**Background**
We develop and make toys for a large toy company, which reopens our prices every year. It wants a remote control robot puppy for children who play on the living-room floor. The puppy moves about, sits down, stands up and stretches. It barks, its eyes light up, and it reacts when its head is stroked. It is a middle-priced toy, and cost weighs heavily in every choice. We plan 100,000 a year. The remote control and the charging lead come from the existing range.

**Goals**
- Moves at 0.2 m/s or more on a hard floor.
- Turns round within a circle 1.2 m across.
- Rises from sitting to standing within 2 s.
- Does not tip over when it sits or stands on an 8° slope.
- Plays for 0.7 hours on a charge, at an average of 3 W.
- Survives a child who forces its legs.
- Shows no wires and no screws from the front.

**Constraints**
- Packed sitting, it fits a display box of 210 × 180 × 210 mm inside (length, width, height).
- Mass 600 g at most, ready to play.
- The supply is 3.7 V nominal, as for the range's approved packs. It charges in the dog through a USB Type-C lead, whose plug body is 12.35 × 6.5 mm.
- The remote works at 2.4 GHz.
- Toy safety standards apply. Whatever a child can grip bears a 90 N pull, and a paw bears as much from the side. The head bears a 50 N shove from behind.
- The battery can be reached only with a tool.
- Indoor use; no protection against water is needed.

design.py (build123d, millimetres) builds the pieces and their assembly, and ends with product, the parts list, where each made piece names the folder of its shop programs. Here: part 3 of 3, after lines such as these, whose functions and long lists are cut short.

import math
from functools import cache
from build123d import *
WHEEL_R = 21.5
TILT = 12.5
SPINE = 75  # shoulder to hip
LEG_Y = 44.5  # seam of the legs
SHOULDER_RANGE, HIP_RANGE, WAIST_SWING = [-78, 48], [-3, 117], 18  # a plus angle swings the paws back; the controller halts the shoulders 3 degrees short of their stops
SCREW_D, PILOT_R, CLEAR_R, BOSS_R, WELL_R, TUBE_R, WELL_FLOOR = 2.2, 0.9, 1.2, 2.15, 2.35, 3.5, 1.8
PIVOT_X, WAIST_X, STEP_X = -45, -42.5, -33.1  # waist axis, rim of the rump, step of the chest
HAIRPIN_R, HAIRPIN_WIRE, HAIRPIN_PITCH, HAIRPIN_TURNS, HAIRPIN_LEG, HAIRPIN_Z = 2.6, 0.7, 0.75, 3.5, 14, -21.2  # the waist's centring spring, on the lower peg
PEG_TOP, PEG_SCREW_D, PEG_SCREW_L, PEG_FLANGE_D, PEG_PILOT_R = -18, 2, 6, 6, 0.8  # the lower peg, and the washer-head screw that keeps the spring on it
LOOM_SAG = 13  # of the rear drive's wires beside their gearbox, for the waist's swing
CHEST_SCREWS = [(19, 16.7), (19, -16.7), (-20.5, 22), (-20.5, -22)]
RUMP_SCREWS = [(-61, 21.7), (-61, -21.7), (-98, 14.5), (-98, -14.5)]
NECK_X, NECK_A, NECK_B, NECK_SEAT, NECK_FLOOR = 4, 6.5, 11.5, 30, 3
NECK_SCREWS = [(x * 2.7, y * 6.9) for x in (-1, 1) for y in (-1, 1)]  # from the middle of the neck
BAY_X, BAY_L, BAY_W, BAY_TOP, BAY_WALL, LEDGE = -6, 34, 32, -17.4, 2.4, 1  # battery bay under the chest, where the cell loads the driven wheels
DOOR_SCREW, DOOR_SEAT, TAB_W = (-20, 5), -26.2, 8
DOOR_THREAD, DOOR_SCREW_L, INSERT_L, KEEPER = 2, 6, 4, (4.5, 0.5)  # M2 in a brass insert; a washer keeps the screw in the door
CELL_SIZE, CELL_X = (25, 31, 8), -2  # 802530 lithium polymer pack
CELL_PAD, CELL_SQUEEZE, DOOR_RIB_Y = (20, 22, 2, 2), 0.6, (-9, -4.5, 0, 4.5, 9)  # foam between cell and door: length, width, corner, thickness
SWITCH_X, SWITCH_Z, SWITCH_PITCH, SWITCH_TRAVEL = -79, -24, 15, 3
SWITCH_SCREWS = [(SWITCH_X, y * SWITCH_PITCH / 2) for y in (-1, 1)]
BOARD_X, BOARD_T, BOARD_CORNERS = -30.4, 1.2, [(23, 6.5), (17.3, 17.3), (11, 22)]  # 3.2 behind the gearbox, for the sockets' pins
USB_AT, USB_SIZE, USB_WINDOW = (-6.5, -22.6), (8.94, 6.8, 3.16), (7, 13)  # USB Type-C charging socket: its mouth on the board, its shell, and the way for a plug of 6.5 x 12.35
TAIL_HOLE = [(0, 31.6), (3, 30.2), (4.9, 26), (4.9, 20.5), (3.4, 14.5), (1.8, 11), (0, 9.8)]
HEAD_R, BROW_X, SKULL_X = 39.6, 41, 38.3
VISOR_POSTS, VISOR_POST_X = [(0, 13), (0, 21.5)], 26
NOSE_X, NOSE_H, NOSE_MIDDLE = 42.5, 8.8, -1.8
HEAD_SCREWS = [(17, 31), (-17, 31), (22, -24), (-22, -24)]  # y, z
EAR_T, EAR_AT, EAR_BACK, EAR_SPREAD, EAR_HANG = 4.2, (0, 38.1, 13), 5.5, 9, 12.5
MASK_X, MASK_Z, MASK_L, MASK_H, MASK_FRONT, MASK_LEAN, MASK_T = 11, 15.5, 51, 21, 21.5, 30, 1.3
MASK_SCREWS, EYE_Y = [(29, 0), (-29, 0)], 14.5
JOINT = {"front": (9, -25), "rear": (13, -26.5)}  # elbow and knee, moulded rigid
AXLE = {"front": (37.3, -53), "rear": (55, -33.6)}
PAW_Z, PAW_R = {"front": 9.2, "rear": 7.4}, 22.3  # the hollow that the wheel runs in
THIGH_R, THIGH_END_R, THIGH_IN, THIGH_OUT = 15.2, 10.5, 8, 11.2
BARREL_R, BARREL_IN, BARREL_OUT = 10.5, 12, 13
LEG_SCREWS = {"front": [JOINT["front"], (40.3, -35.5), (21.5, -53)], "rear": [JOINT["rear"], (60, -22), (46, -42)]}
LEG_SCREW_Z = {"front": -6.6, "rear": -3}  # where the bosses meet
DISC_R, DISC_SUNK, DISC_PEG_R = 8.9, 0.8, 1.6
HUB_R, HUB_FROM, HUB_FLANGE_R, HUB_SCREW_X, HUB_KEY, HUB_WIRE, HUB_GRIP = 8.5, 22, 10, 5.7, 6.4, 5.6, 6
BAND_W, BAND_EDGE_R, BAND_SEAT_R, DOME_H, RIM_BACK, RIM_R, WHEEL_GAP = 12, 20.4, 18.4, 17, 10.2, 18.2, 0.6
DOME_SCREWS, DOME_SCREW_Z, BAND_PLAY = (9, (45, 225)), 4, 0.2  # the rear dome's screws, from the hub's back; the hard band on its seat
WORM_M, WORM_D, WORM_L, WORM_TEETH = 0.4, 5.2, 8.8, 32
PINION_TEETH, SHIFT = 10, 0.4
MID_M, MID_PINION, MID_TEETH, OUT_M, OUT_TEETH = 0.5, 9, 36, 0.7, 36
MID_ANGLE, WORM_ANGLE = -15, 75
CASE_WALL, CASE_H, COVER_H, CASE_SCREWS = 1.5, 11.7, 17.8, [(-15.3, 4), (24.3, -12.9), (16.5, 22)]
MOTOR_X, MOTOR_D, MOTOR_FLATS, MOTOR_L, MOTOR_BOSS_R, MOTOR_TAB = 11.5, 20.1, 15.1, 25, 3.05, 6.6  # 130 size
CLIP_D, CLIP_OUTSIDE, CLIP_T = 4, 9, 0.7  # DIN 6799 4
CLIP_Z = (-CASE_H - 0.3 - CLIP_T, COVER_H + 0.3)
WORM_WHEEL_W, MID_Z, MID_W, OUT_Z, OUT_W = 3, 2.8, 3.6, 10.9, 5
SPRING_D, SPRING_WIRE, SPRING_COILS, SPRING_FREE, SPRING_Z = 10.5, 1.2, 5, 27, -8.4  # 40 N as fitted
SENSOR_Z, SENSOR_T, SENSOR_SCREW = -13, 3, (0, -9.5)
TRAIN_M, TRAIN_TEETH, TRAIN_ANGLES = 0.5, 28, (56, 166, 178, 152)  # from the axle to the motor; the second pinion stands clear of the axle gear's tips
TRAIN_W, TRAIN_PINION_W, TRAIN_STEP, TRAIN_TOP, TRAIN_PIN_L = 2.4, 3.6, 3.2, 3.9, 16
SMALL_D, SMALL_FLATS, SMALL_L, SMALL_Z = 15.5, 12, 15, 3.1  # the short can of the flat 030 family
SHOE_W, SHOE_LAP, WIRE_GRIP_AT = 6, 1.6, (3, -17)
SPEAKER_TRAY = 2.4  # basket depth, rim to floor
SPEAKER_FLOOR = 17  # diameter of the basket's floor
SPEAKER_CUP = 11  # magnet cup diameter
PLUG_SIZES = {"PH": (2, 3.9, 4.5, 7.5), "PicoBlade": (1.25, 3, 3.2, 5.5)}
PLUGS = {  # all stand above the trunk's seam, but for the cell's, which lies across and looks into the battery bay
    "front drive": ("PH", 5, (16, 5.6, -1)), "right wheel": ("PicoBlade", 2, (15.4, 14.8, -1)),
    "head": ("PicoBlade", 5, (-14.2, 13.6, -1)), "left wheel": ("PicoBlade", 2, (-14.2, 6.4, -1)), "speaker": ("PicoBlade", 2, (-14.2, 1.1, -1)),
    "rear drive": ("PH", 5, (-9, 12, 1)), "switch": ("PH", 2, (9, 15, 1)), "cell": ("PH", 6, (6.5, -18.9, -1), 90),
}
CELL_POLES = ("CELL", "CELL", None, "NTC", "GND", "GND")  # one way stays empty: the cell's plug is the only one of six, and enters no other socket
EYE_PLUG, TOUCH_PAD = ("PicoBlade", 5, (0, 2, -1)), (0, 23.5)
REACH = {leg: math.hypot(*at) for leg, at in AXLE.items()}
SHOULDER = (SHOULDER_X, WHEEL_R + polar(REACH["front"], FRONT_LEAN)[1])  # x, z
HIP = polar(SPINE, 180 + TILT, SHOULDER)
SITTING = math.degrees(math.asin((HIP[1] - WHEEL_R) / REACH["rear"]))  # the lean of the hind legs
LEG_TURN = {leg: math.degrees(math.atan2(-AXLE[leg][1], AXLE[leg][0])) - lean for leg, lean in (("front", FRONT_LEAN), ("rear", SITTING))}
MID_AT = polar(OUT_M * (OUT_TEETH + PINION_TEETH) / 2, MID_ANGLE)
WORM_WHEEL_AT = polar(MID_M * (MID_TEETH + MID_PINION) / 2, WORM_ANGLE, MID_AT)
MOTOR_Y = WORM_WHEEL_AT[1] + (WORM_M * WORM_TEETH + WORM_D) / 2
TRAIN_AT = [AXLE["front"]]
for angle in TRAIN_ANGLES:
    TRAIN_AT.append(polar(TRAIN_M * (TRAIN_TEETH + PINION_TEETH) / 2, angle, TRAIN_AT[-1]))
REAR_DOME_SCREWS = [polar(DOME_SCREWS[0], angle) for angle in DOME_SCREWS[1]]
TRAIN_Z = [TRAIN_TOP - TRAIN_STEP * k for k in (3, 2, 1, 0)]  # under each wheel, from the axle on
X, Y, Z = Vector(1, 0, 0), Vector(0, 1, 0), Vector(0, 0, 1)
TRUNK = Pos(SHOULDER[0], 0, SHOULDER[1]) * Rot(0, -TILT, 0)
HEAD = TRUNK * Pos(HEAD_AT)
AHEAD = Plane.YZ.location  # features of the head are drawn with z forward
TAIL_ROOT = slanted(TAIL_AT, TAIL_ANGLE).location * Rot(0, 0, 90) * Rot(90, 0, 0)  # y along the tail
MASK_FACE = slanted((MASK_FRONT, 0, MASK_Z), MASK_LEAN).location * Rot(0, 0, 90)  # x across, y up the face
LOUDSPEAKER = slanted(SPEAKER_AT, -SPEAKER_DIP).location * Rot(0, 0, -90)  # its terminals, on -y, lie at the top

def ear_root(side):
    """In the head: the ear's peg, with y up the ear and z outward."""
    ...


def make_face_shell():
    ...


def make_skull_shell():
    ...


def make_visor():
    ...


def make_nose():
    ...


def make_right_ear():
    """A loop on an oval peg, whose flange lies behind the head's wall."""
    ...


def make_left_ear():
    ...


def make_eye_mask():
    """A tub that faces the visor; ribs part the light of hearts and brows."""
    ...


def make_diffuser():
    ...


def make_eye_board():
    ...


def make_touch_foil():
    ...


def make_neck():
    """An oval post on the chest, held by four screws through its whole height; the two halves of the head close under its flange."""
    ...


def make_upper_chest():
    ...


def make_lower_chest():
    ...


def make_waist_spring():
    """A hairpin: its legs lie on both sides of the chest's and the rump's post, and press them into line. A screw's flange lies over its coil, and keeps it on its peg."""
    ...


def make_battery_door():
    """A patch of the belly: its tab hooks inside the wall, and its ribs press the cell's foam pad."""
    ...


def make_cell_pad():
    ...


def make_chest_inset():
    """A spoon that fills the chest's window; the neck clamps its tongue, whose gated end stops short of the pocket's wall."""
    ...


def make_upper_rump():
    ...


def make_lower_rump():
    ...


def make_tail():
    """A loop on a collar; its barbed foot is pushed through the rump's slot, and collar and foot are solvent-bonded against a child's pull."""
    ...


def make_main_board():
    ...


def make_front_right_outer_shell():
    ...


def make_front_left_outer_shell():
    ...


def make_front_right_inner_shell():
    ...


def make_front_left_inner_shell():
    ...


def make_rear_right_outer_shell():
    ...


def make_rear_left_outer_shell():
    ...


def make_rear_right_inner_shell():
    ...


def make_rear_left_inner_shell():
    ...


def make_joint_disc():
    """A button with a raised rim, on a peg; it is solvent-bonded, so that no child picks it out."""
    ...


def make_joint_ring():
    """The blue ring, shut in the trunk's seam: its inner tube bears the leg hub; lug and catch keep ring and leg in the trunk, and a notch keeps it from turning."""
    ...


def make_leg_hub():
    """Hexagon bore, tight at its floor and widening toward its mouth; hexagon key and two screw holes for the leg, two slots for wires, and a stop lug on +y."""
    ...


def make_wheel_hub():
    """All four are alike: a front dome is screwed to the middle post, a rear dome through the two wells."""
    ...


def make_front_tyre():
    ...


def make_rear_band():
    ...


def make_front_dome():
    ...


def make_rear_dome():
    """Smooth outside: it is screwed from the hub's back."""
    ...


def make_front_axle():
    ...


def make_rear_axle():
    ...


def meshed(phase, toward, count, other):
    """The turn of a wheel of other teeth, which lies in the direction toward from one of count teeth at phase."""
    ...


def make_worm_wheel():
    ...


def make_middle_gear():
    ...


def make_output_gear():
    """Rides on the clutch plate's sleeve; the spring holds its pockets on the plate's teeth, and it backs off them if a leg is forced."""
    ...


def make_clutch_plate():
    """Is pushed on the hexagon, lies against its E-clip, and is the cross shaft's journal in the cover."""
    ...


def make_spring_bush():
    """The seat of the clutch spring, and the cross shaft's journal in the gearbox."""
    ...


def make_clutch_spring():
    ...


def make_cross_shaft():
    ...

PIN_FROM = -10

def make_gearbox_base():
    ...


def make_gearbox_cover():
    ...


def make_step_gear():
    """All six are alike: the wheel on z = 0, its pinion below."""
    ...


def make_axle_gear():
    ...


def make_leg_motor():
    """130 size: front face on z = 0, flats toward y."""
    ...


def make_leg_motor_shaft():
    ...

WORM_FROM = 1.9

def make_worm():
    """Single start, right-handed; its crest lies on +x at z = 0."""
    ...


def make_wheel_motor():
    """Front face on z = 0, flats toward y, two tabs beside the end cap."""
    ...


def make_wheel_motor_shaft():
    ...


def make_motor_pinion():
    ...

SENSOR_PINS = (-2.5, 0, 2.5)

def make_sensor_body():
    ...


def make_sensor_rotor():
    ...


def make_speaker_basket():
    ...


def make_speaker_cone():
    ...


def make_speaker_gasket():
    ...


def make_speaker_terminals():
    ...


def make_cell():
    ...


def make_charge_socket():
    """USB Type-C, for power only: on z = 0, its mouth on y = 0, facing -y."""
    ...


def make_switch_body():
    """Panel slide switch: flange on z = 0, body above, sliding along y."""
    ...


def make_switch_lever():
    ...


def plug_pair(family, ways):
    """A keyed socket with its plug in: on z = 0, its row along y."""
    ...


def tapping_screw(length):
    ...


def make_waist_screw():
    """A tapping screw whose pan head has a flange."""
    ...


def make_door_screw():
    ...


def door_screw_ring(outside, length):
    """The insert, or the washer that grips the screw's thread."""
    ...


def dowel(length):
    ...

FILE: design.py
def make_e_clip():
    with BuildPart() as clip:
        with BuildSketch():
            Circle(CLIP_OUTSIDE / 2)
            Circle(CLIP_D / 2, mode=Mode.SUBTRACT)
            Rectangle(CLIP_OUTSIDE, 3.34, align=(Align.MIN, Align.CENTER), mode=Mode.SUBTRACT)
        extrude(amount=CLIP_T)
    return clip.part


# ======== Places ========
PAIRS = ("front", "rear")
LEGS = [(leg, side) for leg in PAIRS for side in (-1, 1)]  # right before left
AXIS_AT = {"front": SHOULDER, "rear": HIP}
GEARBOX = {"front": TRUNK * Plane((0, 0, 0), x_dir=-X, z_dir=Y).location, "rear": TRUNK * Plane((-SPINE, 0, 0), x_dir=X, z_dir=-Y).location}
SHAFT_TURN = {"front": TILT - LEG_TURN["front"], "rear": LEG_TURN["rear"] - TILT}  # the hexagon turns with the legs
MOTOR_PLACE = Plane((MOTOR_X, MOTOR_Y, 0), x_dir=-Z, z_dir=X).location
BOARD = TRUNK * Plane((BOARD_X, 0, 0), x_dir=-Y, z_dir=-X).location
EYES = HEAD * AHEAD * Pos(0, 0, MASK_X - BOARD_T)
OVER = Rot(180, 0, 0)
SPEAKER, HAIRPIN = TRUNK * LOUDSPEAKER, TRUNK * Pos(PIVOT_X, 0, HAIRPIN_Z)
DOME_SCREW_PLACES = {"front": [Pos(0, 0, BAND_W / 2 + WELL_FLOOR)], "rear": [Pos(*at, DOME_SCREW_Z - WELL_FLOOR) * OVER for at in REAR_DOME_SCREWS]}
CELL_Z = BAY_TOP - CELL_SIZE[2] / 2


def on_shaft(pair, z=0):
    return GEARBOX[pair] * Pos(0, 0, z) * Rot(0, 0, SHAFT_TURN[pair])


def gear_turns(pair):
    """The turns of middle gear, worm wheel and worm at which their teeth mesh."""
    middle = meshed(SHAFT_TURN[pair], MID_ANGLE, OUT_TEETH, PINION_TEETH)
    wheel = meshed(middle, WORM_ANGLE, MID_TEETH, MID_PINION)
    tooth = WORM_WHEEL_AT[0] + math.radians(90 - wheel) * WORM_M * WORM_TEETH / 2
    return middle, wheel, 90 - 360 * (tooth - MOTOR_X - WORM_FROM) / (math.pi * WORM_M)


TRAIN_TURNS = [0]
for angle in TRAIN_ANGLES:
    TRAIN_TURNS.append(meshed(TRAIN_TURNS[-1], angle, TRAIN_TEETH, PINION_TEETH))


def leg_place(leg, side):
    """The left shells are mirrored, so both sides stand alike: x forward, y up."""
    return Pos(AXIS_AT[leg][0], side * LEG_Y, AXIS_AT[leg][1]) * Rot(90, 0, 0) * Rot(0, 0, LEG_TURN[leg])


def in_leg(leg, side, at, z, turn=0):
    """A place in a leg, z outward."""
    return leg_place(leg, side) * Pos(*at, -side * z) * Rot(0, 0, turn) * (OVER if side > 0 else Pos())


def on_axis(leg, side):
    """The hub's lug points up a front leg; a hind leg has no wires to guard, and its lug points down, clear of the rump's screws."""
    return in_leg(leg, side, (0, 0), -LEG_Y, 90 + 90 * side + 180 * (leg == "rear"))


def ring_place(leg, side):
    """Its lug points up the trunk."""
    return TRUNK * Plane((0 if leg == "front" else -SPINE, 0, 0), x_dir=X * -side, z_dir=Y * side).location


def wheel_place(leg, side):
    return in_leg(leg, side, AXLE[leg], PAW_Z[leg] + WHEEL_GAP + RIM_BACK)


def small_motor_place(side):
    return in_leg("front", side, TRAIN_AT[4], SMALL_Z, TRAIN_ANGLES[3] + 90 * side)


def plug_place(board, plug):
    x, y, side = plug[2]
    return board * (Pos(x, y, BOARD_T) if side > 0 else Pos(x, y, 0) * Rot(0, 180, 0)) * Rot(0, 0, sum(plug[3:]))


def plugs_of(family, ways):
    return [plug_place(BOARD, plug) for plug in PLUGS.values() if plug[:2] == (family, ways)]


def spot(place, *point):
    return (place * Pos(*point)).position


def way(place, *direction):
    return spot(place, *direction) - place.position


def some(piece, *numbers):
    return [f"{piece}-{n}" for n in numbers]


def share(piece, k, each=1):
    """The copies of a piece that belong to the k-th gearbox or leg."""
    return some(piece, *range(k * each + 1, (k + 1) * each + 1))


# ======== Wiring ========
def contacts(board, plug, body="chest"):
    """Where each wire leaves a plug."""
    place, (pitch, *_, high) = plug_place(board, plug), PLUG_SIZES[plug[0]]
    return [(body, spot(place, 0, pitch * ((plug[1] - 1) / 2 - k), high), way(place, 0, 0, 1)) for k in range(plug[1])]


def loom(d, colours, starts, route, ends):
    """Wires side by side: route gives (body, middle, step from wire to wire)."""
    wires = []
    for k, (colour, start, end) in enumerate(zip(colours, starts, ends)):
        points = [start[1], *(middle + step * (k - (len(colours) - 1) / 2) for _, middle, step in route), end[1]]
        between = [(body, points[i + 1], ((points[i + 2] - points[i + 1]).normalized() + (points[i + 1] - points[i]).normalized()).normalized()) for i, (body, _, _) in enumerate(route)]
        wires.append({"d": d, "finish": f"{colour} pvc", "through": [list(stop) for stop in (start, *between, end)]})
    return wires


def via(body, place, step, *points):
    return [(body, spot(place, *point), way(place, *step)) for point in points]


def end_at(body, place, direction, *points):
    return [(body, spot(place, *point), way(place, *direction).normalized()) for point in points]


def waist_loop(y, z):
    """From the height z the wires hang in a loop at y, which pays out as the rump swings away from their plug."""
    step = (0, -1, -1)
    loop = via("chest", TRUNK, (0, 0, -1.4), (PIVOT_X + 1, 13.5, z)) + via("chest", TRUNK, step, (PIVOT_X + 3, y - 1, z - LOOM_SAG + 2), (PIVOT_X - 1, y, z - LOOM_SAG))
    return loop + via("rump", TRUNK, step, (PIVOT_X - 14, y - 3, z - 4))


def drive_wires(pair):
    """Motor and position sensor of a gearbox; the rear loom sags through the waist."""
    box, body = GEARBOX[pair], "chest" if pair == "front" else "rump"
    plug, tab = contacts(BOARD, PLUGS[f"{pair} drive"]), MOTOR_X - MOTOR_L - 2.4
    waist = lambda y, z: waist_loop(y, z) if pair == "rear" else []
    along = waist(21, 13.6) + via(body, box, (0, -1.2, 0), (12, 14.5, -15), (-6, 17, -15))
    wires = loom(1, ("red", "black"), plug[:2], along + via(body, box, (0, -2.6, 0), (-14.5, 14.2, -12.5)), end_at(body, box, (-0.2, 0.2, 1), (tab, MOTOR_Y, -MOTOR_TAB - 0.2)) * 2)
    wires[1]["through"][-1:] = [list(stop) for stop in end_at(body, box, (-0.1, 0, 1), (-17, 11.6, -5)) + end_at(body, box, (0.2, 0.5, 1), (-16.8, 12.6, 2.5), (tab, MOTOR_Y - 0.4, MOTOR_TAB - 0.2))]
    pins = end_at(body, box, (-0.7, -0.7, 0), *((x, 8.9, SENSOR_Z - 1.5) for x in SENSOR_PINS))
    return wires + loom(0.8, ("orange", "white", "brown"), plug[2:], waist(19, 9.2) + via(body, box, (0, -1, 0), (14, 7.5, -15.3)) + via(body, box, (1.6, -1, 0), (5.5, 11, -14.8)), pins)


def wheel_wires(side):
    """From the board in a loop under the cross shaft, then through the shoulder hub and down the leg. The loop is 15 longer than the raised paws need."""
    leg, name = leg_place("front", side), "right wheel" if side < 0 else "left wheel"
    descent = [(-20.5, -16.6, 13.9), (-16, -18.8, 9.5)] if side < 0 else [(-20.5, 15.6, 6.4), (-16.8, 18.8, 3.5)]
    slack = [(x, side * (HUB_FROM - 2.9), z) for x, z in ((-14.6, -2), (-10.5, -10), (-3, -12.3), (4.5, -11.8), (7.4, -8.2), (4.2, -5.4))]
    through = [(0, -HUB_WIRE, side * (LEG_Y - y)) for y in (HUB_FROM + 0.5, HUB_FROM + 7, LEG_Y - THIGH_IN + 2.5)]
    route = via("chest", TRUNK, (0, 0, -1), descent[0]) + via("chest", TRUNK, (0, side, 0), descent[1], *slack)
    route += via("front legs", leg, (1, 0, 0), *through, (0.8, -9, side * 2), (*WIRE_GRIP_AT, side * 2), (3.8, -25, side * 3))
    route += via("front legs", leg, (-1.4, -2, 0), (6.6, -32, side * 5.5))
    tabs = end_at("front legs", small_motor_place(side), (0, -0.5, -1), *((side * x, SMALL_FLATS / 2 + 0.9, -SMALL_L + 2.1) for x in (-2.5, 2.5)))
    return loom(0.9, ("red", "black"), contacts(BOARD, PLUGS[name]), route, tabs)

def other_wires():
    """The head loom, with 40 of slack in the skull, so that it is plugged while the head is open; touch foil, loudspeaker, switch and cell."""
    neck = via("chest", TRUNK, (0, 0, -0.8), (-19.5, 14.4, 15)) + via("chest", TRUNK, (0.8, 0, 0), (-9, 15.5, 20.5), (-6.5, 11, 26))
    neck += via("chest", TRUNK, (0.5, 0.6, 0), (-3, 3.5, 26.1)) + via("chest", TRUNK, (0, 0.75, 0), (1.2, 0.4, 26.3), (NECK_X, 0, 30.5), (NECK_X, 0, 41), (-1, 0, 52), (-14, 0, 58), (-22, 0, 68), (-17, 0, 78))
    eyes = [(body, at, -out) for body, at, out in contacts(EYES, EYE_PLUG)]
    wires = loom(0.7, ("red", "black", "yellow", "blue", "green"), contacts(BOARD, PLUGS["head"]), neck + via("chest", TRUNK, (0, 0.5, 0.5), (-5, 0, 78)), eyes)
    wires += loom(0.7, ("green",), end_at("chest", EYES, (0, 0, -1), (*TOUCH_PAD, 0)), via("chest", HEAD, (0, 0, 0), (-1, -2, 21), (-10, -9, 5), (-22, -7, -2), (-27, 0, 12), (-12, 2, 24)), end_at("chest", HEAD, (-0.4, 0, 1), (-8, 0, 36.5)))
    pads = end_at("chest", SPEAKER, (0, 1, 0.3), *((x * SPEAKER_CUP / 10, -(SPEAKER_FLOOR + SPEAKER_CUP) / 4, -SPEAKER_TRAY - 1.3) for x in (1, -1)))
    route = via("chest", TRUNK, (0.6, 0, -0.7), (-21.5, 13.2, 3.5), (-17, 12.6, 11)) + via("chest", TRUNK, (0, 0, -1), (-9, 12.7, 16.8), (2, 12.8, 17.6), (12, 12.7, 16))
    route += via("chest", TRUNK, (0, -0.7, -0.7), (18.5, 8.5, 11.5)) + via("chest", TRUNK, (0, -1.6, 0), (20.5, 1.5, 3.5))
    wires += loom(0.8, ("red", "black"), contacts(BOARD, PLUGS["speaker"]), route, pads)
    pins = end_at("rump", TRUNK, (-1, 0.6, 0), *((SWITCH_X + 0.6, y, SWITCH_Z + 6.3) for y in (-3, 0)))
    route = via("chest", TRUNK, (0, 0, -1.2), (PIVOT_X + 1.5, -12, 12.5), (PIVOT_X - 3, -16, 4)) + via("rump", TRUNK, (0, 0, -1.2), (-55, -15.3, -14), (-67, -15.3, -18)) + via("rump", TRUNK, (1.4, 0.6, 0), (-73.5, -8, -18.2))
    wires += loom(0.8, ("white", "black"), contacts(BOARD, PLUGS["switch"]), route, pins)
    end = CELL_X - CELL_SIZE[0] / 2
    leads = end_at("chest", TRUNK, (0.7, 0.7, 0), *((end, 11.5, CELL_Z + 0.9 * k) for k in (2, 1, 0, -1, -2)))
    route = via("chest", TRUNK, (-0.3, -1, -0.6), (-18.2, -7, CELL_Z)) + via("chest", TRUNK, (0, 0, -1), (end - 1.3, 2.5, CELL_Z - 1.5), (end - 1.3, 8, CELL_Z))
    poles = [stop for stop, pole in zip(sorted(contacts(BOARD, PLUGS["cell"]), key=lambda stop: -stop[1].Y), CELL_POLES) if pole]
    return wires + loom(0.9, ("red", "red", "white", "black", "black"), poles, route, leads)


# ======== Bodies, joints and order of assembly ========
SHELLS = [(f"{leg.title()} {hand} inner shell", f"{leg.title()} {hand} outer shell") for leg in PAIRS for hand in ("right", "left")]
PAWS = [f"{leg} {hand} wheel" for leg in PAIRS for hand in ("right", "left")]


def put(copies, direction=None, travel=20):
    return {"put": list(copies)} | ({"from": direction, "travel": travel} if direction else {})


def gearbox_steps(k, pair):
    up, ahead, aside = way(GEARBOX[pair], 0, 0, 1), way(GEARBOX[pair], 1, 0, 0), way(on_shaft(pair), -1, 0, 0)
    one, clips = (lambda piece: share(piece, k)), share("E-clip", k, 2)
    return [
        {"group": f"{pair} motor", "steps": [put(one("Leg motor") + one("Leg motor shaft")), put(one("Worm"), ahead, 12)]},
        {"group": f"{pair} clutch", "steps": [put(one("Cross shaft")), put(clips[:1], aside, 8), *(put(one(piece), up, 55) for piece in ("Spring bush", "Clutch spring", "Output gear", "Clutch plate")), put(clips[1:], aside, 8)]},
        {"group": f"{pair} gearbox", "steps": [
            put(one("Gearbox base")), put(one("Short gear pin") + one("Long gear pin"), up, 30), put(one("Worm wheel"), up, 25), put(one("Middle gear"), up, 25),
            put([f"@{pair} motor"], up, 35), put([f"@{pair} clutch"], up, 60), put(one("Gearbox cover"), up, 45), put(share("Gearbox screw", k, 3), -up, 22),
            put(one("Position sensor") + one("Sensor rotor"), -up, 28), put(one("Sensor screw"), -up, 12)]},
    ]


def leg_steps(k, leg, side):
    out, one, (inner, outer), name = Y * side, (lambda piece: share(piece, k)), SHELLS[k], PAWS[k].replace("wheel", "leg")
    steps, start = [], [put(one("Leg hub")), put(one("Joint ring"), out, 20), put(some(inner, 1), out, 20)]
    finish = [put(share("Leg screw", k, 3), -out, 20), put(share("Hub screw", k, 2), -out, 30), put(one("Joint disc"), out, 8)]
    if leg == "front":
        gears = share("Step gear", k, 3)
        steps += [{"group": f"{name} axle", "steps": [put(one("Front axle")), put(one("Axle gear"), -out, 10)]},
                  {"group": f"{name} motor", "steps": [put(one("Wheel motor") + one("Wheel motor shaft")), put(one("Motor pinion"), out, 6)]}]
        inside = [put(share("Wheel gear pin", k, 3), out, 20), put([f"@{name} axle"], out, 25), put(gears[:1], out, 20), put(gears[1:2], out, 20), put([f"@{name} motor"], out, 25), put(gears[2:], out, 20), put(some(outer, 1), out, 35)]
        finish += [put(one("Wheel hub"), out, 15), put(one("Front tyre"), out, 15), put(one("Front dome"), out, 15), put(one("Dome screw"), out, 20)]
    else:
        steps.append({"group": PAWS[k], "steps": [put(one("Wheel hub")), put(share("Rear band", k - 2), out, 15), put(share("Rear dome", k - 2), out, 15), put(share("Dome screw", k - 1, 2), -out, 25)]})
        inside = [put(share("Rear axle", k - 2), out, 20), put(some(outer, 1), out, 25)]
        finish.append(put([f"@{PAWS[k]}"], out, 15))
    return steps + [{"group": name, "steps": start + inside + finish}]


def assembly_order():
    up, ahead, order = way(TRUNK, 0, 0, 1), way(TRUNK, 1, 0, 0), []
    for k, pair in enumerate(PAIRS):
        order += gearbox_steps(k, pair) + leg_steps(2 * k, pair, -1) + leg_steps(2 * k + 1, pair, 1)
    sockets = lambda side: [f"{PLUG_NAMES[plug[:2]]}-{[p for p in PLUGS.values() if p[:2] == plug[:2]].index(plug) + 1}" for plug in PLUGS.values() if plug[2][2] == side]
    hinge = spot(TRUNK, BAY_X + BAY_L / 2 + LEDGE + 1, 0, -30)  # on the belly, under the door's tab
    return order + [
        {"group": "main board", "steps": [put(["Main board-1"]), put([*sockets(1), "Charge socket-1"], -ahead, 10), put(sockets(-1), ahead, 10)]},
        {"group": "eye board", "steps": [put(["Eye board-1"]), put(["Small plug 5-way-2"], -ahead, 10)]},
        {"group": "mask", "steps": [put(["Eye mask-1"]), put(some("Diffuser", 1, 2), way(HEAD * MASK_FACE, 0, 0, 1), 10)]},
        {"group": "face", "steps": [put(["Face shell-1"]), put(["Nose-1"], ahead, 12), put(["Nose screw-1"], -ahead, 50), put(["Visor-1"], ahead, 40), put(["@mask"], -ahead, 35),
                                    put(some("Visor screw", 1, 2), -ahead, 35), put(["@eye board"], -ahead, 20), put(some("Mask screw", 1, 2), -ahead, 20)]},
        {"group": "skull", "steps": [put(["Skull shell-1"]), put(["Touch foil-1"], ahead - up * 0.5, 25)]},
        {"group": "back", "steps": [put(["Upper chest-1"]), put(["Chest inset-1"], up, 30), put(["Neck-1"], up, 12), put(share("Neck screw", 0, 4), -up, 40)]},
        {"group": "belly", "steps": [put(["Lower rump-1"]), put(["Switch-1", "Switch lever-1"], up, 40), put(some("Switch screw", 1, 2), up, 35)]},
        {"group": "croup", "steps": [put(["Upper rump-1"]), put(["Tail-1"], way(TRUNK * TAIL_ROOT, 0, 1, 0), 12)]},
        {"group": "breast", "steps": [put(["Lower chest-1"]), put(["Door insert-1"], -up, 15)]},
        {"group": "cell", "steps": [put(["Cell-1"]), put(["Cell pad-1"], -up, 10)]},
        put(["@belly"]), put(["@breast"], up, 40), put(["Waist spring-1"], up, 30), put(["Waist screw-1"], up, 30),
        put([f"Speaker {part}-1" for part in ("basket", "cone", "gasket", "terminals")], up, 30), put(["@main board"], up, 30),
        *(step for pair in PAIRS for step in (put([f"@{pair} gearbox"], up, 50), put([f"@{pair} right leg"], -Y, 25), put([f"@{pair} left leg"], Y, 25))),
        # All leads but the cell's are plugged into the main board from above; the head loom's free end is fed up through the neck, and plugged into the open face
        put(["@back"], up, 45), put(["@croup"], up, 6) | {"path": [up * 30]}, put(some("Trunk screw", *range(1, 9)), -up, 40),
        put(["@face"], ahead, 40), put(["Right ear-1", "Left ear-1"], -ahead, 45), put(["@skull"], -ahead, 45), put(some("Head screw", 1, 2, 3, 4), -ahead, 35),
        put(["@cell"], -up, 25),
        put(["Door screw keeper-1"], -up, 15),
        put(["Battery door-1"], -ahead - up, 30) | {"turn": {"at": hinge, "axis": Y, "angle": -15}}, put(["Door screw-1"], -up, 15),
    ]


PLUG_NAMES = {("PH", 2): "Plug 2-way", ("PH", 5): "Plug 5-way", ("PH", 6): "Plug 6-way", ("PicoBlade", 2): "Small plug 2-way", ("PicoBlade", 5): "Small plug 5-way"}


ON_CHEST = dict.fromkeys(("Lower chest", "Upper chest", "Chest inset", "Battery door", "Door screw", "Door screw keeper", "Door insert", "Cell", "Cell pad", "Charge socket", "Waist spring", "Speaker basket", "Speaker cone", "Speaker gasket", "Speaker terminals", "Main board", "Plug 2-way", "Plug 6-way",
                          "Neck", "Face shell", "Skull shell", "Visor", "Nose", "Nose screw", "Right ear", "Left ear", "Eye mask", "Eye board", "Touch foil"), 1)
ON_CHEST |= dict.fromkeys(("Visor screw", "Mask screw", "Diffuser", "Plug 5-way", "Small plug 5-way"), 2) | {"Small plug 2-way": 3, "Neck screw": 4, "Trunk screw": 4, "Head screw": 4}

# How far the line from hip to rear axle leans below straight ahead
SEATED, LEVEL, STRETCHED = SITTING + 7, 180 - math.degrees(math.asin((SHOULDER[1] - WHEEL_R) / REACH["rear"])), 140


def posture(lean):
    """The shoulder and hip angles that keep all four wheels on the floor."""
    pitch = math.degrees(math.asin((SHOULDER[1] - WHEEL_R - REACH["rear"] * math.sin(math.radians(lean))) / SPINE)) - TILT
    return {"shoulders": round(pitch, 2), "hips": round(lean - SITTING + pitch, 2)}


def leg_work(start, end, seconds):
    count = math.ceil(abs(end - start) / 8)
    return [{"move": posture(start + (end - start) * (k + 1) / count), "seconds": seconds / count, "steady": True} for k in range(count)]


def mechanism():
    """Bodies, joins, joints and gear pairs."""
    fixed = lambda k: [c for piece, each in (("Gearbox base", 1), ("Gearbox cover", 1), ("Gearbox screw", 3), ("Short gear pin", 1), ("Long gear pin", 1), ("Leg motor", 1), ("Position sensor", 1), ("Sensor screw", 1), ("Joint ring", 2)) for c in share(piece, k, each)]
    bodies = {"front legs": [], "switch lever": ["Switch lever-1"], "rump": ["Lower rump-1", "Upper rump-1", "Waist screw-1", "Tail-1", "Switch-1", *share("Switch screw", 0, 2), *share("Trunk screw", 1, 4), *fixed(1)]}
    bodies["chest"] = fixed(0) + [copy for piece, count in ON_CHEST.items() for copy in share(piece, 0, count)]
    # The waist has no motor. Its spring holds it straight with 20 N mm, in reverse too; steering (115 N mm) swings it, and it comes back as the dog rolls on.
    # The dog steers only while it stands, and rolls 50 mm straight before it sits, as the hind paws then lie close behind the front legs.
    joints = [{"name": "waist", "type": "hinge", "on": "chest", "moves": "rump", "at": spot(TRUNK, PIVOT_X, 0, 0), "axis": way(TRUNK, 0, 0, 1), "range": [-WAIST_SWING, WAIST_SWING], "holds_by": "load", "after": posture(LEVEL)},
              {"name": "power", "type": "slide", "on": "rump", "moves": "switch lever", "at": spot(TRUNK, SWITCH_X, 0, SWITCH_Z), "axis": Y, "range": [0, SWITCH_TRAVEL]}]
    joins = [["Door insert-1", "Lower chest-1", "press"]]  # it is set in hot
    joins += [["Tail-1", "Upper rump-1", "snap"], ["Tail-1", "Upper rump-1", "glue"], ["Touch foil-1", "Skull shell-1", "glue"], ["Small plug 5-way-2", "Eye board-1", "solder"], ["Charge socket-1", "Main board-1", "solder"],
              ["Cell pad-1", "Cell-1", "glue"], ["Speaker gasket-1", "Lower chest-1", "glue"], *([film, "Eye mask-1", "glue"] for film in some("Diffuser", 1, 2))]
    joins += [[f"{name}-{n + 1}", "Main board-1", "solder"] for size, name in PLUG_NAMES.items() for n in range(len(plugs_of(*size)))]
    couples = []

    def spinner(name, on, copies, place, axis=Y):
        bodies[name] = copies
        joints.append({"name": name, "type": "hinge", "on": on, "moves": name, "at": place.position, "axis": axis})

    for k, (pair, trunk, joint, limits) in enumerate((("front", "chest", "shoulders", SHOULDER_RANGE), ("rear", "rump", "hips", HIP_RANGE))):
        box, n, legs = GEARBOX[pair], k + 1, f"{pair} legs"
        bodies[legs] = [f"{piece}-{n}" for piece in ("Cross shaft", "Output gear", "Clutch plate", "Clutch spring", "Spring bush", "Sensor rotor")]
        bodies[legs] += [c for piece, each in (("E-clip", 2), ("Leg hub", 2), ("Hub screw", 4), ("Leg screw", 6), ("Joint disc", 2)) for c in share(piece, k, each)] + [f"{shell}-1" for both in SHELLS[2 * k : 2 * k + 2] for shell in both]
        on, moves, axis = (trunk, legs, Y) if k else (legs, trunk, -Y)  # the dog stands on its front legs
        joints.append({"name": joint, "type": "hinge", "on": on, "moves": moves, "at": box.position, "axis": axis, "range": limits} | ({} if k else {"after": {"hips": 90}}))  # the hind paws make way first
        spinner(f"{pair} middle gear", trunk, [f"Middle gear-{n}"], box * Pos(*MID_AT, MID_Z))
        spinner(f"{pair} worm wheel", trunk, [f"Worm wheel-{n}"], box * Pos(*WORM_WHEEL_AT))
        spinner(f"{pair} worm", trunk, [f"Worm-{n}", f"Leg motor shaft-{n}"], box * MOTOR_PLACE, way(box, 1, 0, 0))
        couples += [{"follows": f"{pair} middle gear", "drive": joint, "ratio": -OUT_TEETH / PINION_TEETH, "between": [f"Middle gear-{n}", f"Output gear-{n}"]},
                    {"follows": f"{pair} worm wheel", "drive": f"{pair} middle gear", "ratio": -MID_TEETH / MID_PINION, "between": [f"Worm wheel-{n}", f"Middle gear-{n}"]},
                    {"follows": f"{pair} worm", "drive": f"{pair} worm wheel", "ratio": WORM_TEETH * (1 - 2 * k), "between": [f"Worm-{n}", f"Worm wheel-{n}"]}]
        # Hubs and clutch plate are only a push fit against backlash: the hexagon carries the torque; bore floor, ring and E-clip hold them endwise
        joins += [[f"Worm-{n}", f"Leg motor shaft-{n}", "press"], *([f"{pin} gear pin-{n}", f"Gearbox base-{n}", "press"] for pin in ("Short", "Long")), *([hub, f"Cross shaft-{n}", "press"] for hub in [*share("Leg hub", k, 2), f"Clutch plate-{n}"])]
    for k, (leg, side) in enumerate(LEGS):
        n, paw = k + 1, PAWS[k]
        joins.append([f"Joint disc-{n}", f"{SHELLS[k][1]}-1", "glue"])
        # The catch rides over the notch by lifting ring and gearbox, not by bending; the upper shell then locks it
        joins.append([f"Joint ring-{n}", "Lower chest-1" if leg == "front" else "Lower rump-1", "snap"])
        if leg == "rear":
            spinner(paw, "rear legs", [f"Wheel hub-{n}", *(f"Rear {piece}-{n - 2}" for piece in ("axle", "band", "dome")), *share("Dome screw", k - 1, 2)], wheel_place(leg, side))
            joins.append([f"Rear axle-{n - 2}", f"Wheel hub-{n}", "press"])
            continue
        spinner(paw, "front legs", [f"{piece}-{n}" for piece in ("Wheel hub", "Front axle", "Axle gear", "Front tyre", "Front dome", "Dome screw")], wheel_place(leg, side))
        bodies["front legs"] += [f"Wheel motor-{n}", *share("Wheel gear pin", k, 3)]
        joins += [[f"{piece}-{n}", f"Front axle-{n}", "press"] for piece in ("Wheel hub", "Axle gear")] + [[f"Motor pinion-{n}", f"Wheel motor shaft-{n}", "press"]]
        names, gears = [paw, *(f"{paw} gear {i}" for i in (1, 2, 3)), f"{paw} rotor"], [f"Axle gear-{n}", *share("Step gear", k, 3), f"Motor pinion-{n}"]
        for i in range(1, 5):
            spinner(names[i], "front legs", [gears[i]] + [f"Wheel motor shaft-{n}"] * (i == 4), in_leg(leg, side, TRAIN_AT[i], 0))
            couples.append({"follows": names[i], "drive": names[i - 1], "ratio": -TRAIN_TEETH / PINION_TEETH, "between": [gears[i], gears[i - 1]]})
    return {"bodies": bodies, "joins": joins, "joints": joints, "couples": couples}


def piece_list():
    white, blue = "#f1f2f6 plastic", "#5b9fd6 plastic"
    made = {
        ("ABS", white): ["Face shell", "Skull shell", "Neck", "Upper chest", "Lower chest", "Upper rump", "Lower rump", "Battery door", *(shell for both in SHELLS for shell in both), "Front dome", "Rear dome", "Joint disc"],
        ("ABS", blue): ["Nose", "Joint ring", "Rear band"], ("ABS", "#6f92ba plastic"): ["Chest inset"], ("ABS", "black plastic"): ["Eye mask"], ("ABS", "grey plastic"): ["Gearbox base", "Gearbox cover"],
        ("PC", "#08080c plastic"): ["Visor"],  # smoked: it looks black, and the lamps shine through it
        ("TPU", blue): ["Right ear", "Left ear", "Tail"], ("TPE", blue): ["Front tyre"], ("PET", "white plastic"): ["Diffuser"], ("foam", "black foam"): ["Cell pad"],
        ("acetal (POM)", white): ["Wheel hub"], ("acetal (POM)", "ivory plastic"): ["Leg hub", "Worm wheel", "Output gear", "Spring bush", "Step gear"], ("PA6", "beige plastic"): ["Middle gear", "Clutch plate", "Axle gear"],
        ("cold-heading steel C10C", "zinc steel"): ["Front axle", "Rear axle"], ("free-cutting steel 11SMnPb30", "steel"): ["Cross shaft"], ("spring steel", "steel"): ["Clutch spring", "Waist spring"], ("FR4", "green"): ["Main board", "Eye board"],
    }
    pieces = {name: {"folder": name.lower().replace(" ", "_"), "material": material, "finish": finish} for (material, finish), names in made.items() for name in names}
    for length, uses in ((8, "Trunk Head Leg Dome Nose Mask Sensor"), (6.5, "Visor Switch"), (13, "Neck"), (19, "Gearbox"), (25, "Hub")):
        pieces |= {f"{use} screw": {"bought": f"TAPPING {SCREW_D}x{length}"} for use in uses.split()}
    pieces |= {"Short gear pin": {"bought": "ISO2338 2x20"}, "Wheel gear pin": {"bought": f"ISO2338 2x{TRAIN_PIN_L}"}, "E-clip": {"bought": f"DIN6799 {CLIP_D}"}}
    pieces |= {"Door screw": {"bought": f"ISO7045 M{DOOR_THREAD}x{DOOR_SCREW_L}"}, "Door insert": {"bought": f"INSERT M{DOOR_THREAD}x{INSERT_L}"}}
    units = {
        "small brushed DC motor 130, 3.7 V, 13000 rpm, stall 3.7 mN m at 1.9 A, with suppression capacitor": [("Leg motor", "steel", "zinc steel", 16.6), ("Leg motor shaft", "steel", "steel", 0.27)],
        "small brushed DC motor, flat can 15.5 x 12 x 15, 3.7 V, 10000 rpm, stall 1.6 mN m at 0.8 A, with suppression capacitor": [("Wheel motor", "steel", "zinc steel", 9), ("Wheel motor shaft", "steel", "steel", 0.1)],
        "hollow-shaft rotary position sensor, potentiometer 10k, 4.5 mm hexagon bore": [("Position sensor", "PA6", "black plastic", 0.8), ("Sensor rotor", "PA6", "white plastic", 0.1)],
        "panel slide switch SPDT 0.5 A, 3 mm travel, holes 15 apart": [("Switch", "zinc steel", "zinc steel", 1.2), ("Switch lever", "pom", "black plastic", 0.1)],
        "steel pin 2 x 28, knurled at one end": [("Long gear pin", "steel", "steel", 0.69)],
        "nylon worm, module 0.4, single start, 6 x 9, bore 2": [("Worm", "PA6", "beige plastic", 0.2)],
        "nylon motor pinion, module 0.5, 10 teeth, bore 1.5": [("Motor pinion", "PA6", "beige plastic", 0.1)],
        "small loudspeaker 23 x 4.5, 8 ohm, 0.5 W": [("Speaker basket", "zinc steel", "zinc steel", 3.3), ("Speaker cone", "paper or polyester film", "black", 0.11),
                                                   ("Speaker gasket", "grey board", "grey", 0.06), ("Speaker terminals", "epoxy board with solder pads", "green", 0.03)],
        "lithium polymer pack 802530, 3.7 V, 600 mAh, 10 C, with protection board, thermistor and 5-wire lead": [("Cell", "foil pouch, lithium polymer", "silver foil", 14)],
        "USB Type-C socket, 6 pins, for power only": [("Charge socket", "stainless steel 304", "steel", 0.5)],
        "nylon retaining washer for a captive M2 screw, 4.5 x 0.5": [("Door screw keeper", "PA6", "white plastic", 0.01)],
        f"washer-head tapping screw for plastics {PEG_SCREW_D} x {PEG_SCREW_L}, flange {PEG_FLANGE_D}, cross recess": [("Waist screw", "zinc steel", "zinc steel", 0.3)],
        "self-adhesive copper foil 13 x 24": [("Touch foil", "copper", "copper", 0.2)],
        **{f"keyed board socket with plug, {family} {PLUG_SIZES[family][0]} mm, {ways}-way": [(name, "PA6", "white plastic", ways / 10)] for (family, ways), name in PLUG_NAMES.items()},
    }
    pieces |= {name: {"bought": unit, "material": material, "finish": finish, "grams": grams} for unit, parts in units.items() for name, material, finish, grams in parts}
    pieces["Speaker cone"]["flexible"] = True
    pieces["Waist screw"]["threads"] = [{"male": True, "d": PEG_SCREW_D, "pitch": -0.8, "from": [0, 0, 0], "to": [0, 0, -PEG_SCREW_L]}]
    return pieces


if __name__ == "__main__":
    screw, pin = cache(tapping_screw), cache(dowel)
    ring, hub, disc, wheel_hub, step_gear, clip, film = make_joint_ring(), make_leg_hub(), make_joint_disc(), make_wheel_hub(), make_step_gear(), make_e_clip(), make_diffuser()
    base, cover, motor, motor_shaft, worm, worm_wheel, middle_gear = make_gearbox_base(), make_gearbox_cover(), make_leg_motor(), make_leg_motor_shaft(), make_worm(), make_worm_wheel(), make_middle_gear()
    shaft, output_gear, plate, spring, bush, sensor, rotor = make_cross_shaft(), make_output_gear(), make_clutch_plate(), make_clutch_spring(), make_spring_bush(), make_sensor_body(), make_sensor_rotor()
    wheel_motor, wheel_shaft, pinion, axle_gear, front_axle, rear_axle = make_wheel_motor(), make_wheel_motor_shaft(), make_motor_pinion(), make_axle_gear(), make_front_axle(), make_rear_axle()
    tyre, band, front_dome, rear_dome, plug = make_front_tyre(), make_rear_band(), make_front_dome(), make_rear_dome(), cache(plug_pair)
    assembly = Compound(children=[
        TRUNK * make_lower_chest(),  # Lower chest-1
        TRUNK * make_upper_chest(),  # Upper chest-1
        TRUNK * make_chest_inset(),  # Chest inset-1
        TRUNK * make_lower_rump(),  # Lower rump-1
        TRUNK * make_upper_rump(),  # Upper rump-1
        *[TRUNK * Pos(*at, -WELL_FLOOR) * OVER * screw(8) for at in CHEST_SCREWS + RUMP_SCREWS],  # Trunk screw
        TRUNK * TAIL_ROOT * make_tail(),  # Tail-1
        TRUNK * make_battery_door(),  # Battery door-1
        TRUNK * Pos(*DOOR_SCREW, DOOR_SEAT - WELL_FLOOR) * OVER * make_door_screw(),  # Door screw-1
        TRUNK * Pos(*DOOR_SCREW, DOOR_SEAT) * OVER * door_screw_ring(*KEEPER),  # Door screw keeper-1
        TRUNK * Pos(*DOOR_SCREW, DOOR_SEAT + KEEPER[1]) * OVER * door_screw_ring(DOOR_THREAD + 1, INSERT_L),  # Door insert-1
        TRUNK * Pos(CELL_X, 0, CELL_Z) * make_cell(),  # Cell-1
        TRUNK * Pos(CELL_X, 0, BAY_TOP - CELL_SIZE[2] - CELL_PAD[3]) * make_cell_pad(),  # Cell pad-1
        HAIRPIN * make_waist_spring(),  # Waist spring-1
        TRUNK * Pos(PIVOT_X, 0, PEG_TOP) * make_waist_screw(),  # Waist screw-1
        SPEAKER * make_speaker_basket(),  # Speaker basket-1
        SPEAKER * make_speaker_cone(),  # Speaker cone-1
        SPEAKER * make_speaker_gasket(),  # Speaker gasket-1
        SPEAKER * make_speaker_terminals(),  # Speaker terminals-1
        TRUNK * Pos(SWITCH_X, 0, SWITCH_Z) * make_switch_body(),  # Switch-1
        TRUNK * Pos(SWITCH_X, -SWITCH_TRAVEL / 2, SWITCH_Z) * make_switch_lever(),  # Switch lever-1
        *[TRUNK * Pos(*at, SWITCH_Z + 0.5) * screw(6.5) for at in SWITCH_SCREWS],  # Switch screw
        BOARD * make_main_board(),  # Main board-1
        BOARD * Pos(*USB_AT, BOARD_T) * make_charge_socket(),  # Charge socket-1
        *[place * plug("PH", 2) for place in plugs_of("PH", 2)],  # Plug 2-way
        *[place * plug("PH", 5) for place in plugs_of("PH", 5)],  # Plug 5-way
        *[place * plug("PH", 6) for place in plugs_of("PH", 6)],  # Plug 6-way
        *[place * plug("PicoBlade", 2) for place in plugs_of("PicoBlade", 2)],  # Small plug 2-way
        *[place * plug("PicoBlade", 5) for place in plugs_of("PicoBlade", 5) + [plug_place(EYES, EYE_PLUG)]],  # Small plug 5-way
        TRUNK * Pos(NECK_X, 0, 0) * make_neck(),  # Neck-1
        *[TRUNK * Pos(NECK_X + x, y, NECK_SEAT - NECK_FLOOR) * OVER * screw(13) for x, y in NECK_SCREWS],  # Neck screw
        HEAD * make_face_shell(),  # Face shell-1
        HEAD * make_skull_shell(),  # Skull shell-1
        *[HEAD * AHEAD * Pos(*at, -WELL_FLOOR) * OVER * screw(8) for at in HEAD_SCREWS],  # Head screw
        HEAD * make_visor(),  # Visor-1
        *[HEAD * AHEAD * Pos(*at, VISOR_POST_X - WELL_FLOOR) * OVER * screw(6.5) for at in VISOR_POSTS],  # Visor screw
        HEAD * make_nose(),  # Nose-1
        HEAD * AHEAD * Pos(0, NOSE_MIDDLE, NOSE_X - WELL_FLOOR) * OVER * screw(8),  # Nose screw-1
        HEAD * ear_root(-1) * make_right_ear(),  # Right ear-1
        HEAD * ear_root(1) * make_left_ear(),  # Left ear-1
        HEAD * make_eye_mask(),  # Eye mask-1
        *[HEAD * MASK_FACE * Pos(y, 0, 0) * film for y in (-EYE_Y, EYE_Y)],  # Diffuser
        EYES * make_eye_board(),  # Eye board-1
        *[EYES * Pos(*at) * OVER * screw(8) for at in MASK_SCREWS],  # Mask screw
        HEAD * make_touch_foil(),  # Touch foil-1
        *[GEARBOX[pair] * base for pair in PAIRS],  # Gearbox base
        *[GEARBOX[pair] * cover for pair in PAIRS],  # Gearbox cover
        *[GEARBOX[pair] * Pos(*at, -CASE_H) * OVER * screw(19) for pair in PAIRS for at in CASE_SCREWS],  # Gearbox screw
        *[GEARBOX[pair] * MOTOR_PLACE * motor for pair in PAIRS],  # Leg motor
        *[GEARBOX[pair] * MOTOR_PLACE * motor_shaft for pair in PAIRS],  # Leg motor shaft
        *[GEARBOX[pair] * MOTOR_PLACE * Pos(0, 0, WORM_FROM) * Rot(0, 0, gear_turns(pair)[2]) * worm for pair in PAIRS],  # Worm
        *[GEARBOX[pair] * Pos(*WORM_WHEEL_AT) * Rot(0, 0, gear_turns(pair)[1]) * worm_wheel for pair in PAIRS],  # Worm wheel
        *[GEARBOX[pair] * Pos(*MID_AT) * Rot(0, 0, gear_turns(pair)[0]) * middle_gear for pair in PAIRS],  # Middle gear
        *[GEARBOX[pair] * Pos(*WORM_WHEEL_AT, PIN_FROM) * pin(20) for pair in PAIRS],  # Short gear pin
        *[GEARBOX[pair] * Pos(*MID_AT, PIN_FROM) * pin(28) for pair in PAIRS],  # Long gear pin
        *[on_shaft(pair) * shaft for pair in PAIRS],  # Cross shaft
        *[on_shaft(pair) * output_gear for pair in PAIRS],  # Output gear
        *[on_shaft(pair) * plate for pair in PAIRS],  # Clutch plate
        *[on_shaft(pair, SPRING_Z) * spring for pair in PAIRS],  # Clutch spring
        *[on_shaft(pair) * bush for pair in PAIRS],  # Spring bush
        *[on_shaft(pair, z) * clip for pair in PAIRS for z in CLIP_Z],  # E-clip
        *[GEARBOX[pair] * Pos(0, 0, SENSOR_Z) * sensor for pair in PAIRS],  # Position sensor
        *[on_shaft(pair, SENSOR_Z) * rotor for pair in PAIRS],  # Sensor rotor
        *[GEARBOX[pair] * Pos(*SENSOR_SCREW, SENSOR_Z - SENSOR_T) * OVER * screw(8) for pair in PAIRS],  # Sensor screw
        *[ring_place(*leg) * ring for leg in LEGS],  # Joint ring
        *[on_axis(*leg) * hub for leg in LEGS],  # Leg hub
        *[in_leg(*leg, (x, 0), HUB_FROM - LEG_Y) * OVER * screw(25) for leg in LEGS for x in (-HUB_SCREW_X, HUB_SCREW_X)],  # Hub screw
        leg_place("front", -1) * make_front_right_inner_shell(),  # Front right inner shell-1
        leg_place("front", -1) * make_front_right_outer_shell(),  # Front right outer shell-1
        leg_place("front", 1) * make_front_left_inner_shell(),  # Front left inner shell-1
        leg_place("front", 1) * make_front_left_outer_shell(),  # Front left outer shell-1
        leg_place("rear", -1) * make_rear_right_inner_shell(),  # Rear right inner shell-1
        leg_place("rear", -1) * make_rear_right_outer_shell(),  # Rear right outer shell-1
        leg_place("rear", 1) * make_rear_left_inner_shell(),  # Rear left inner shell-1
        leg_place("rear", 1) * make_rear_left_outer_shell(),  # Rear left outer shell-1
        *[in_leg(leg, side, at, LEG_SCREW_Z[leg] - WELL_FLOOR) * OVER * screw(8) for leg, side in LEGS for at in LEG_SCREWS[leg]],  # Leg screw
        *[in_leg(leg, side, JOINT[leg], BARREL_OUT - DISC_SUNK) * disc for leg, side in LEGS],  # Joint disc
        *[small_motor_place(side) * wheel_motor for side in (-1, 1)],  # Wheel motor
        *[small_motor_place(side) * wheel_shaft for side in (-1, 1)],  # Wheel motor shaft
        *[in_leg("front", side, TRAIN_AT[4], SMALL_Z, TRAIN_TURNS[4]) * pinion for side in (-1, 1)],  # Motor pinion
        *[in_leg("front", side, TRAIN_AT[i], TRAIN_Z[i], TRAIN_TURNS[i]) * step_gear for side in (-1, 1) for i in (1, 2, 3)],  # Step gear
        *[in_leg("front", side, TRAIN_AT[i], -TRAIN_PIN_L / 2) * pin(TRAIN_PIN_L) for side in (-1, 1) for i in (1, 2, 3)],  # Wheel gear pin
        *[in_leg("front", side, TRAIN_AT[0], TRAIN_Z[0]) * axle_gear for side in (-1, 1)],  # Axle gear
        *[in_leg("front", side, AXLE["front"], 0) * front_axle for side in (-1, 1)],  # Front axle
        *[in_leg("rear", side, AXLE["rear"], 0) * rear_axle for side in (-1, 1)],  # Rear axle
        *[wheel_place(*leg) * wheel_hub for leg in LEGS],  # Wheel hub
        *[wheel_place(*leg) * tyre for leg in LEGS[:2]],  # Front tyre
        *[wheel_place(*leg) * front_dome for leg in LEGS[:2]],  # Front dome
        *[wheel_place(*leg) * place * screw(8) for leg in LEGS for place in DOME_SCREW_PLACES[leg[0]]],  # Dome screw
        *[wheel_place(*leg) * band for leg in LEGS[2:]],  # Rear band
        *[wheel_place(*leg) * rear_dome for leg in LEGS[2:]],  # Rear dome
    ])

    product = {
        "name": "Remote-control robot puppy",
        "yearly": 100000,
        "pieces": piece_list(),
        **mechanism(),

        # Worms, gears, pins, hubs and all four axles run in silicone grease with PTFE, which ABS bears.
        # Legs: 32 x 4 x 3.6 = 461 to 1 at 37% gives 0.43 N m at the driver's limit of 1.33 A, and 100 degrees a second at 0.2 N m. Rising takes 0.25 N m and 0.85 A.
        # Wheels: 2.8 to the fourth = 61 to 1 at 81% gives 0.04 N m at the driver's limit of 0.43 A, more than a tyre grips, and 120 rpm, 0.27 m/s, at 0.02 N m.
        "drives": [
            *({"joint": joint, "by": [f"Leg motor-{n}", f"Leg motor shaft-{n}"], "rated": 0.27, "peak": 0.43, "speed": 100} for n, joint in ((1, "shoulders"), (2, "hips"))),
            *({"joint": PAWS[n - 1], "by": [f"Wheel motor-{n}", f"Wheel motor shaft-{n}"], "rated": 0.02, "peak": 0.04, "speed": 720} for n in (1, 2)),
        ],
        "stops": [*({"joint": "waist", "at": end, "between": ["Upper rump-1", "Upper chest-1"]} for end in (-WAIST_SWING, WAIST_SWING)),
                  *({"joint": "shoulders", "at": end, "between": ["Leg hub-1", "Lower chest-1"]} for end in SHOULDER_RANGE)],
        "springs": [{"copy": "Waist spring-1", "from": ["chest", spot(HAIRPIN, -HAIRPIN_LEG, -HAIRPIN_R, 0)], "to": ["rump", spot(HAIRPIN, -HAIRPIN_LEG, HAIRPIN_R, HAIRPIN_TURNS * HAIRPIN_PITCH)], "window": True}],
        # It drives only while it stands, with 58% of its weight on the driven tyres: the controller reads the hips, and raises a sitting dog first.
        # It sits down to SEATED, where it is steady to 9 degrees. As drawn it is in its deepest crouch, with the weight 5 mm ahead of the rear wheels.
        "rolls": {"along": [1, 0, 0], "wheels": [[paw, band] for paw, band in zip(PAWS, some("Front tyre", 1, 2) + some("Rear band", 1, 2))]},
        # VBAT: the cell, 3.7 V, 3.7 A at most, by two poles of its plug each way (4 A), a resettable fuse (1.5 A hold, 3 A trip) and the transistor Q1.
        #   The belly switch works Q1's gate, and so cuts every drive. Q1's body diode and the 5 V suppressor D1 take what a pushed dog's motors give back.
        #   Leg motors (1.9 A stalled, limited to 1.33): bridge A of U4 and of U5, by the two 5-way drive looms (2 A), which also carry the position sensors.
        #   Wheel motors (0.8 A stalled, limited to 0.43): bridge B of U4 and of U5, by a pair of wires through each shoulder hub (1 A).
        #   The controller reads all four shunts, and cuts a motor that stays at its limit for a second; the drivers shut down when hot.
        #   Speaker: amplifier U6, 0.4 W at most, by its own pair. Eye and brow lamps: Q1 and Q2 of the eye board, by the 5-wire head loom through the neck.
        # 3 V: regulator U3, 50 mA, for controller U1, receiver U2 and the position sensors.
        # 2.5 V: regulator U2 of the eye board, 1 mA, for the touch chip, which reaches the controller by the head loom.
        # 5 V: the USB socket under the chest, 0.3 A, for charger U7, which reads the cell's thermistor. The USB lead and the remote control are left out.
        #   While the lead is in, diode D3 holds Q1 off: the dog can't drive, and the charger feeds the cell alone.
        "cables": [*drive_wires("front"), *drive_wires("rear"), *wheel_wires(-1), *wheel_wires(1), *other_wires()],
        "order": assembly_order(),
        "show": [
            {"light": True, "seconds": 0.2}, *leg_work(SITTING, LEVEL, 1.3), {"move": {"roll": 200}, "seconds": 1.1},
            *leg_work(LEVEL, STRETCHED, 0.5), *leg_work(STRETCHED, LEVEL, 0.5), {"move": {"roll": 0}, "seconds": 1.1}, *leg_work(LEVEL, SEATED, 1.2),
        ],
        # Loads: the 90 N pull of the toy standards on what a child can grip, as much on the side of a paw, and a 50 N shove at the head.
        "spec": {
            "size": [189, 163, 189], "grams": 500, "volts": 3.7, "watts": 3, "run_hours": 0.7,
            "loads": [
                {"on": "Right ear-1", "newtons": 90, "way": -Y, "at": spot(HEAD * ear_root(-1), 0, 0, EAR_T)},
                {"on": "Nose-1", "newtons": 90, "way": way(HEAD, 1, 0, 0), "at": spot(HEAD, NOSE_X + NOSE_H, 0, NOSE_MIDDLE)},
                {"on": "Tail-1", "newtons": 90, "way": way(TRUNK * TAIL_ROOT, 0, 1, 0), "at": spot(TRUNK * TAIL_ROOT, 0, TAIL_HOLE[-1][1], 0)},
                *({"on": f"Wheel hub-{n}", "newtons": 90, "way": Y, "at": wheel_place(leg, -1).position} for n, leg in ((1, "front"), (3, "rear"))),
                {"on": "Skull shell-1", "newtons": 50, "way": way(HEAD, 1, 0, 0), "at": spot(HEAD, -SKULL_X, 0, 0)},
            ],
        },
    }
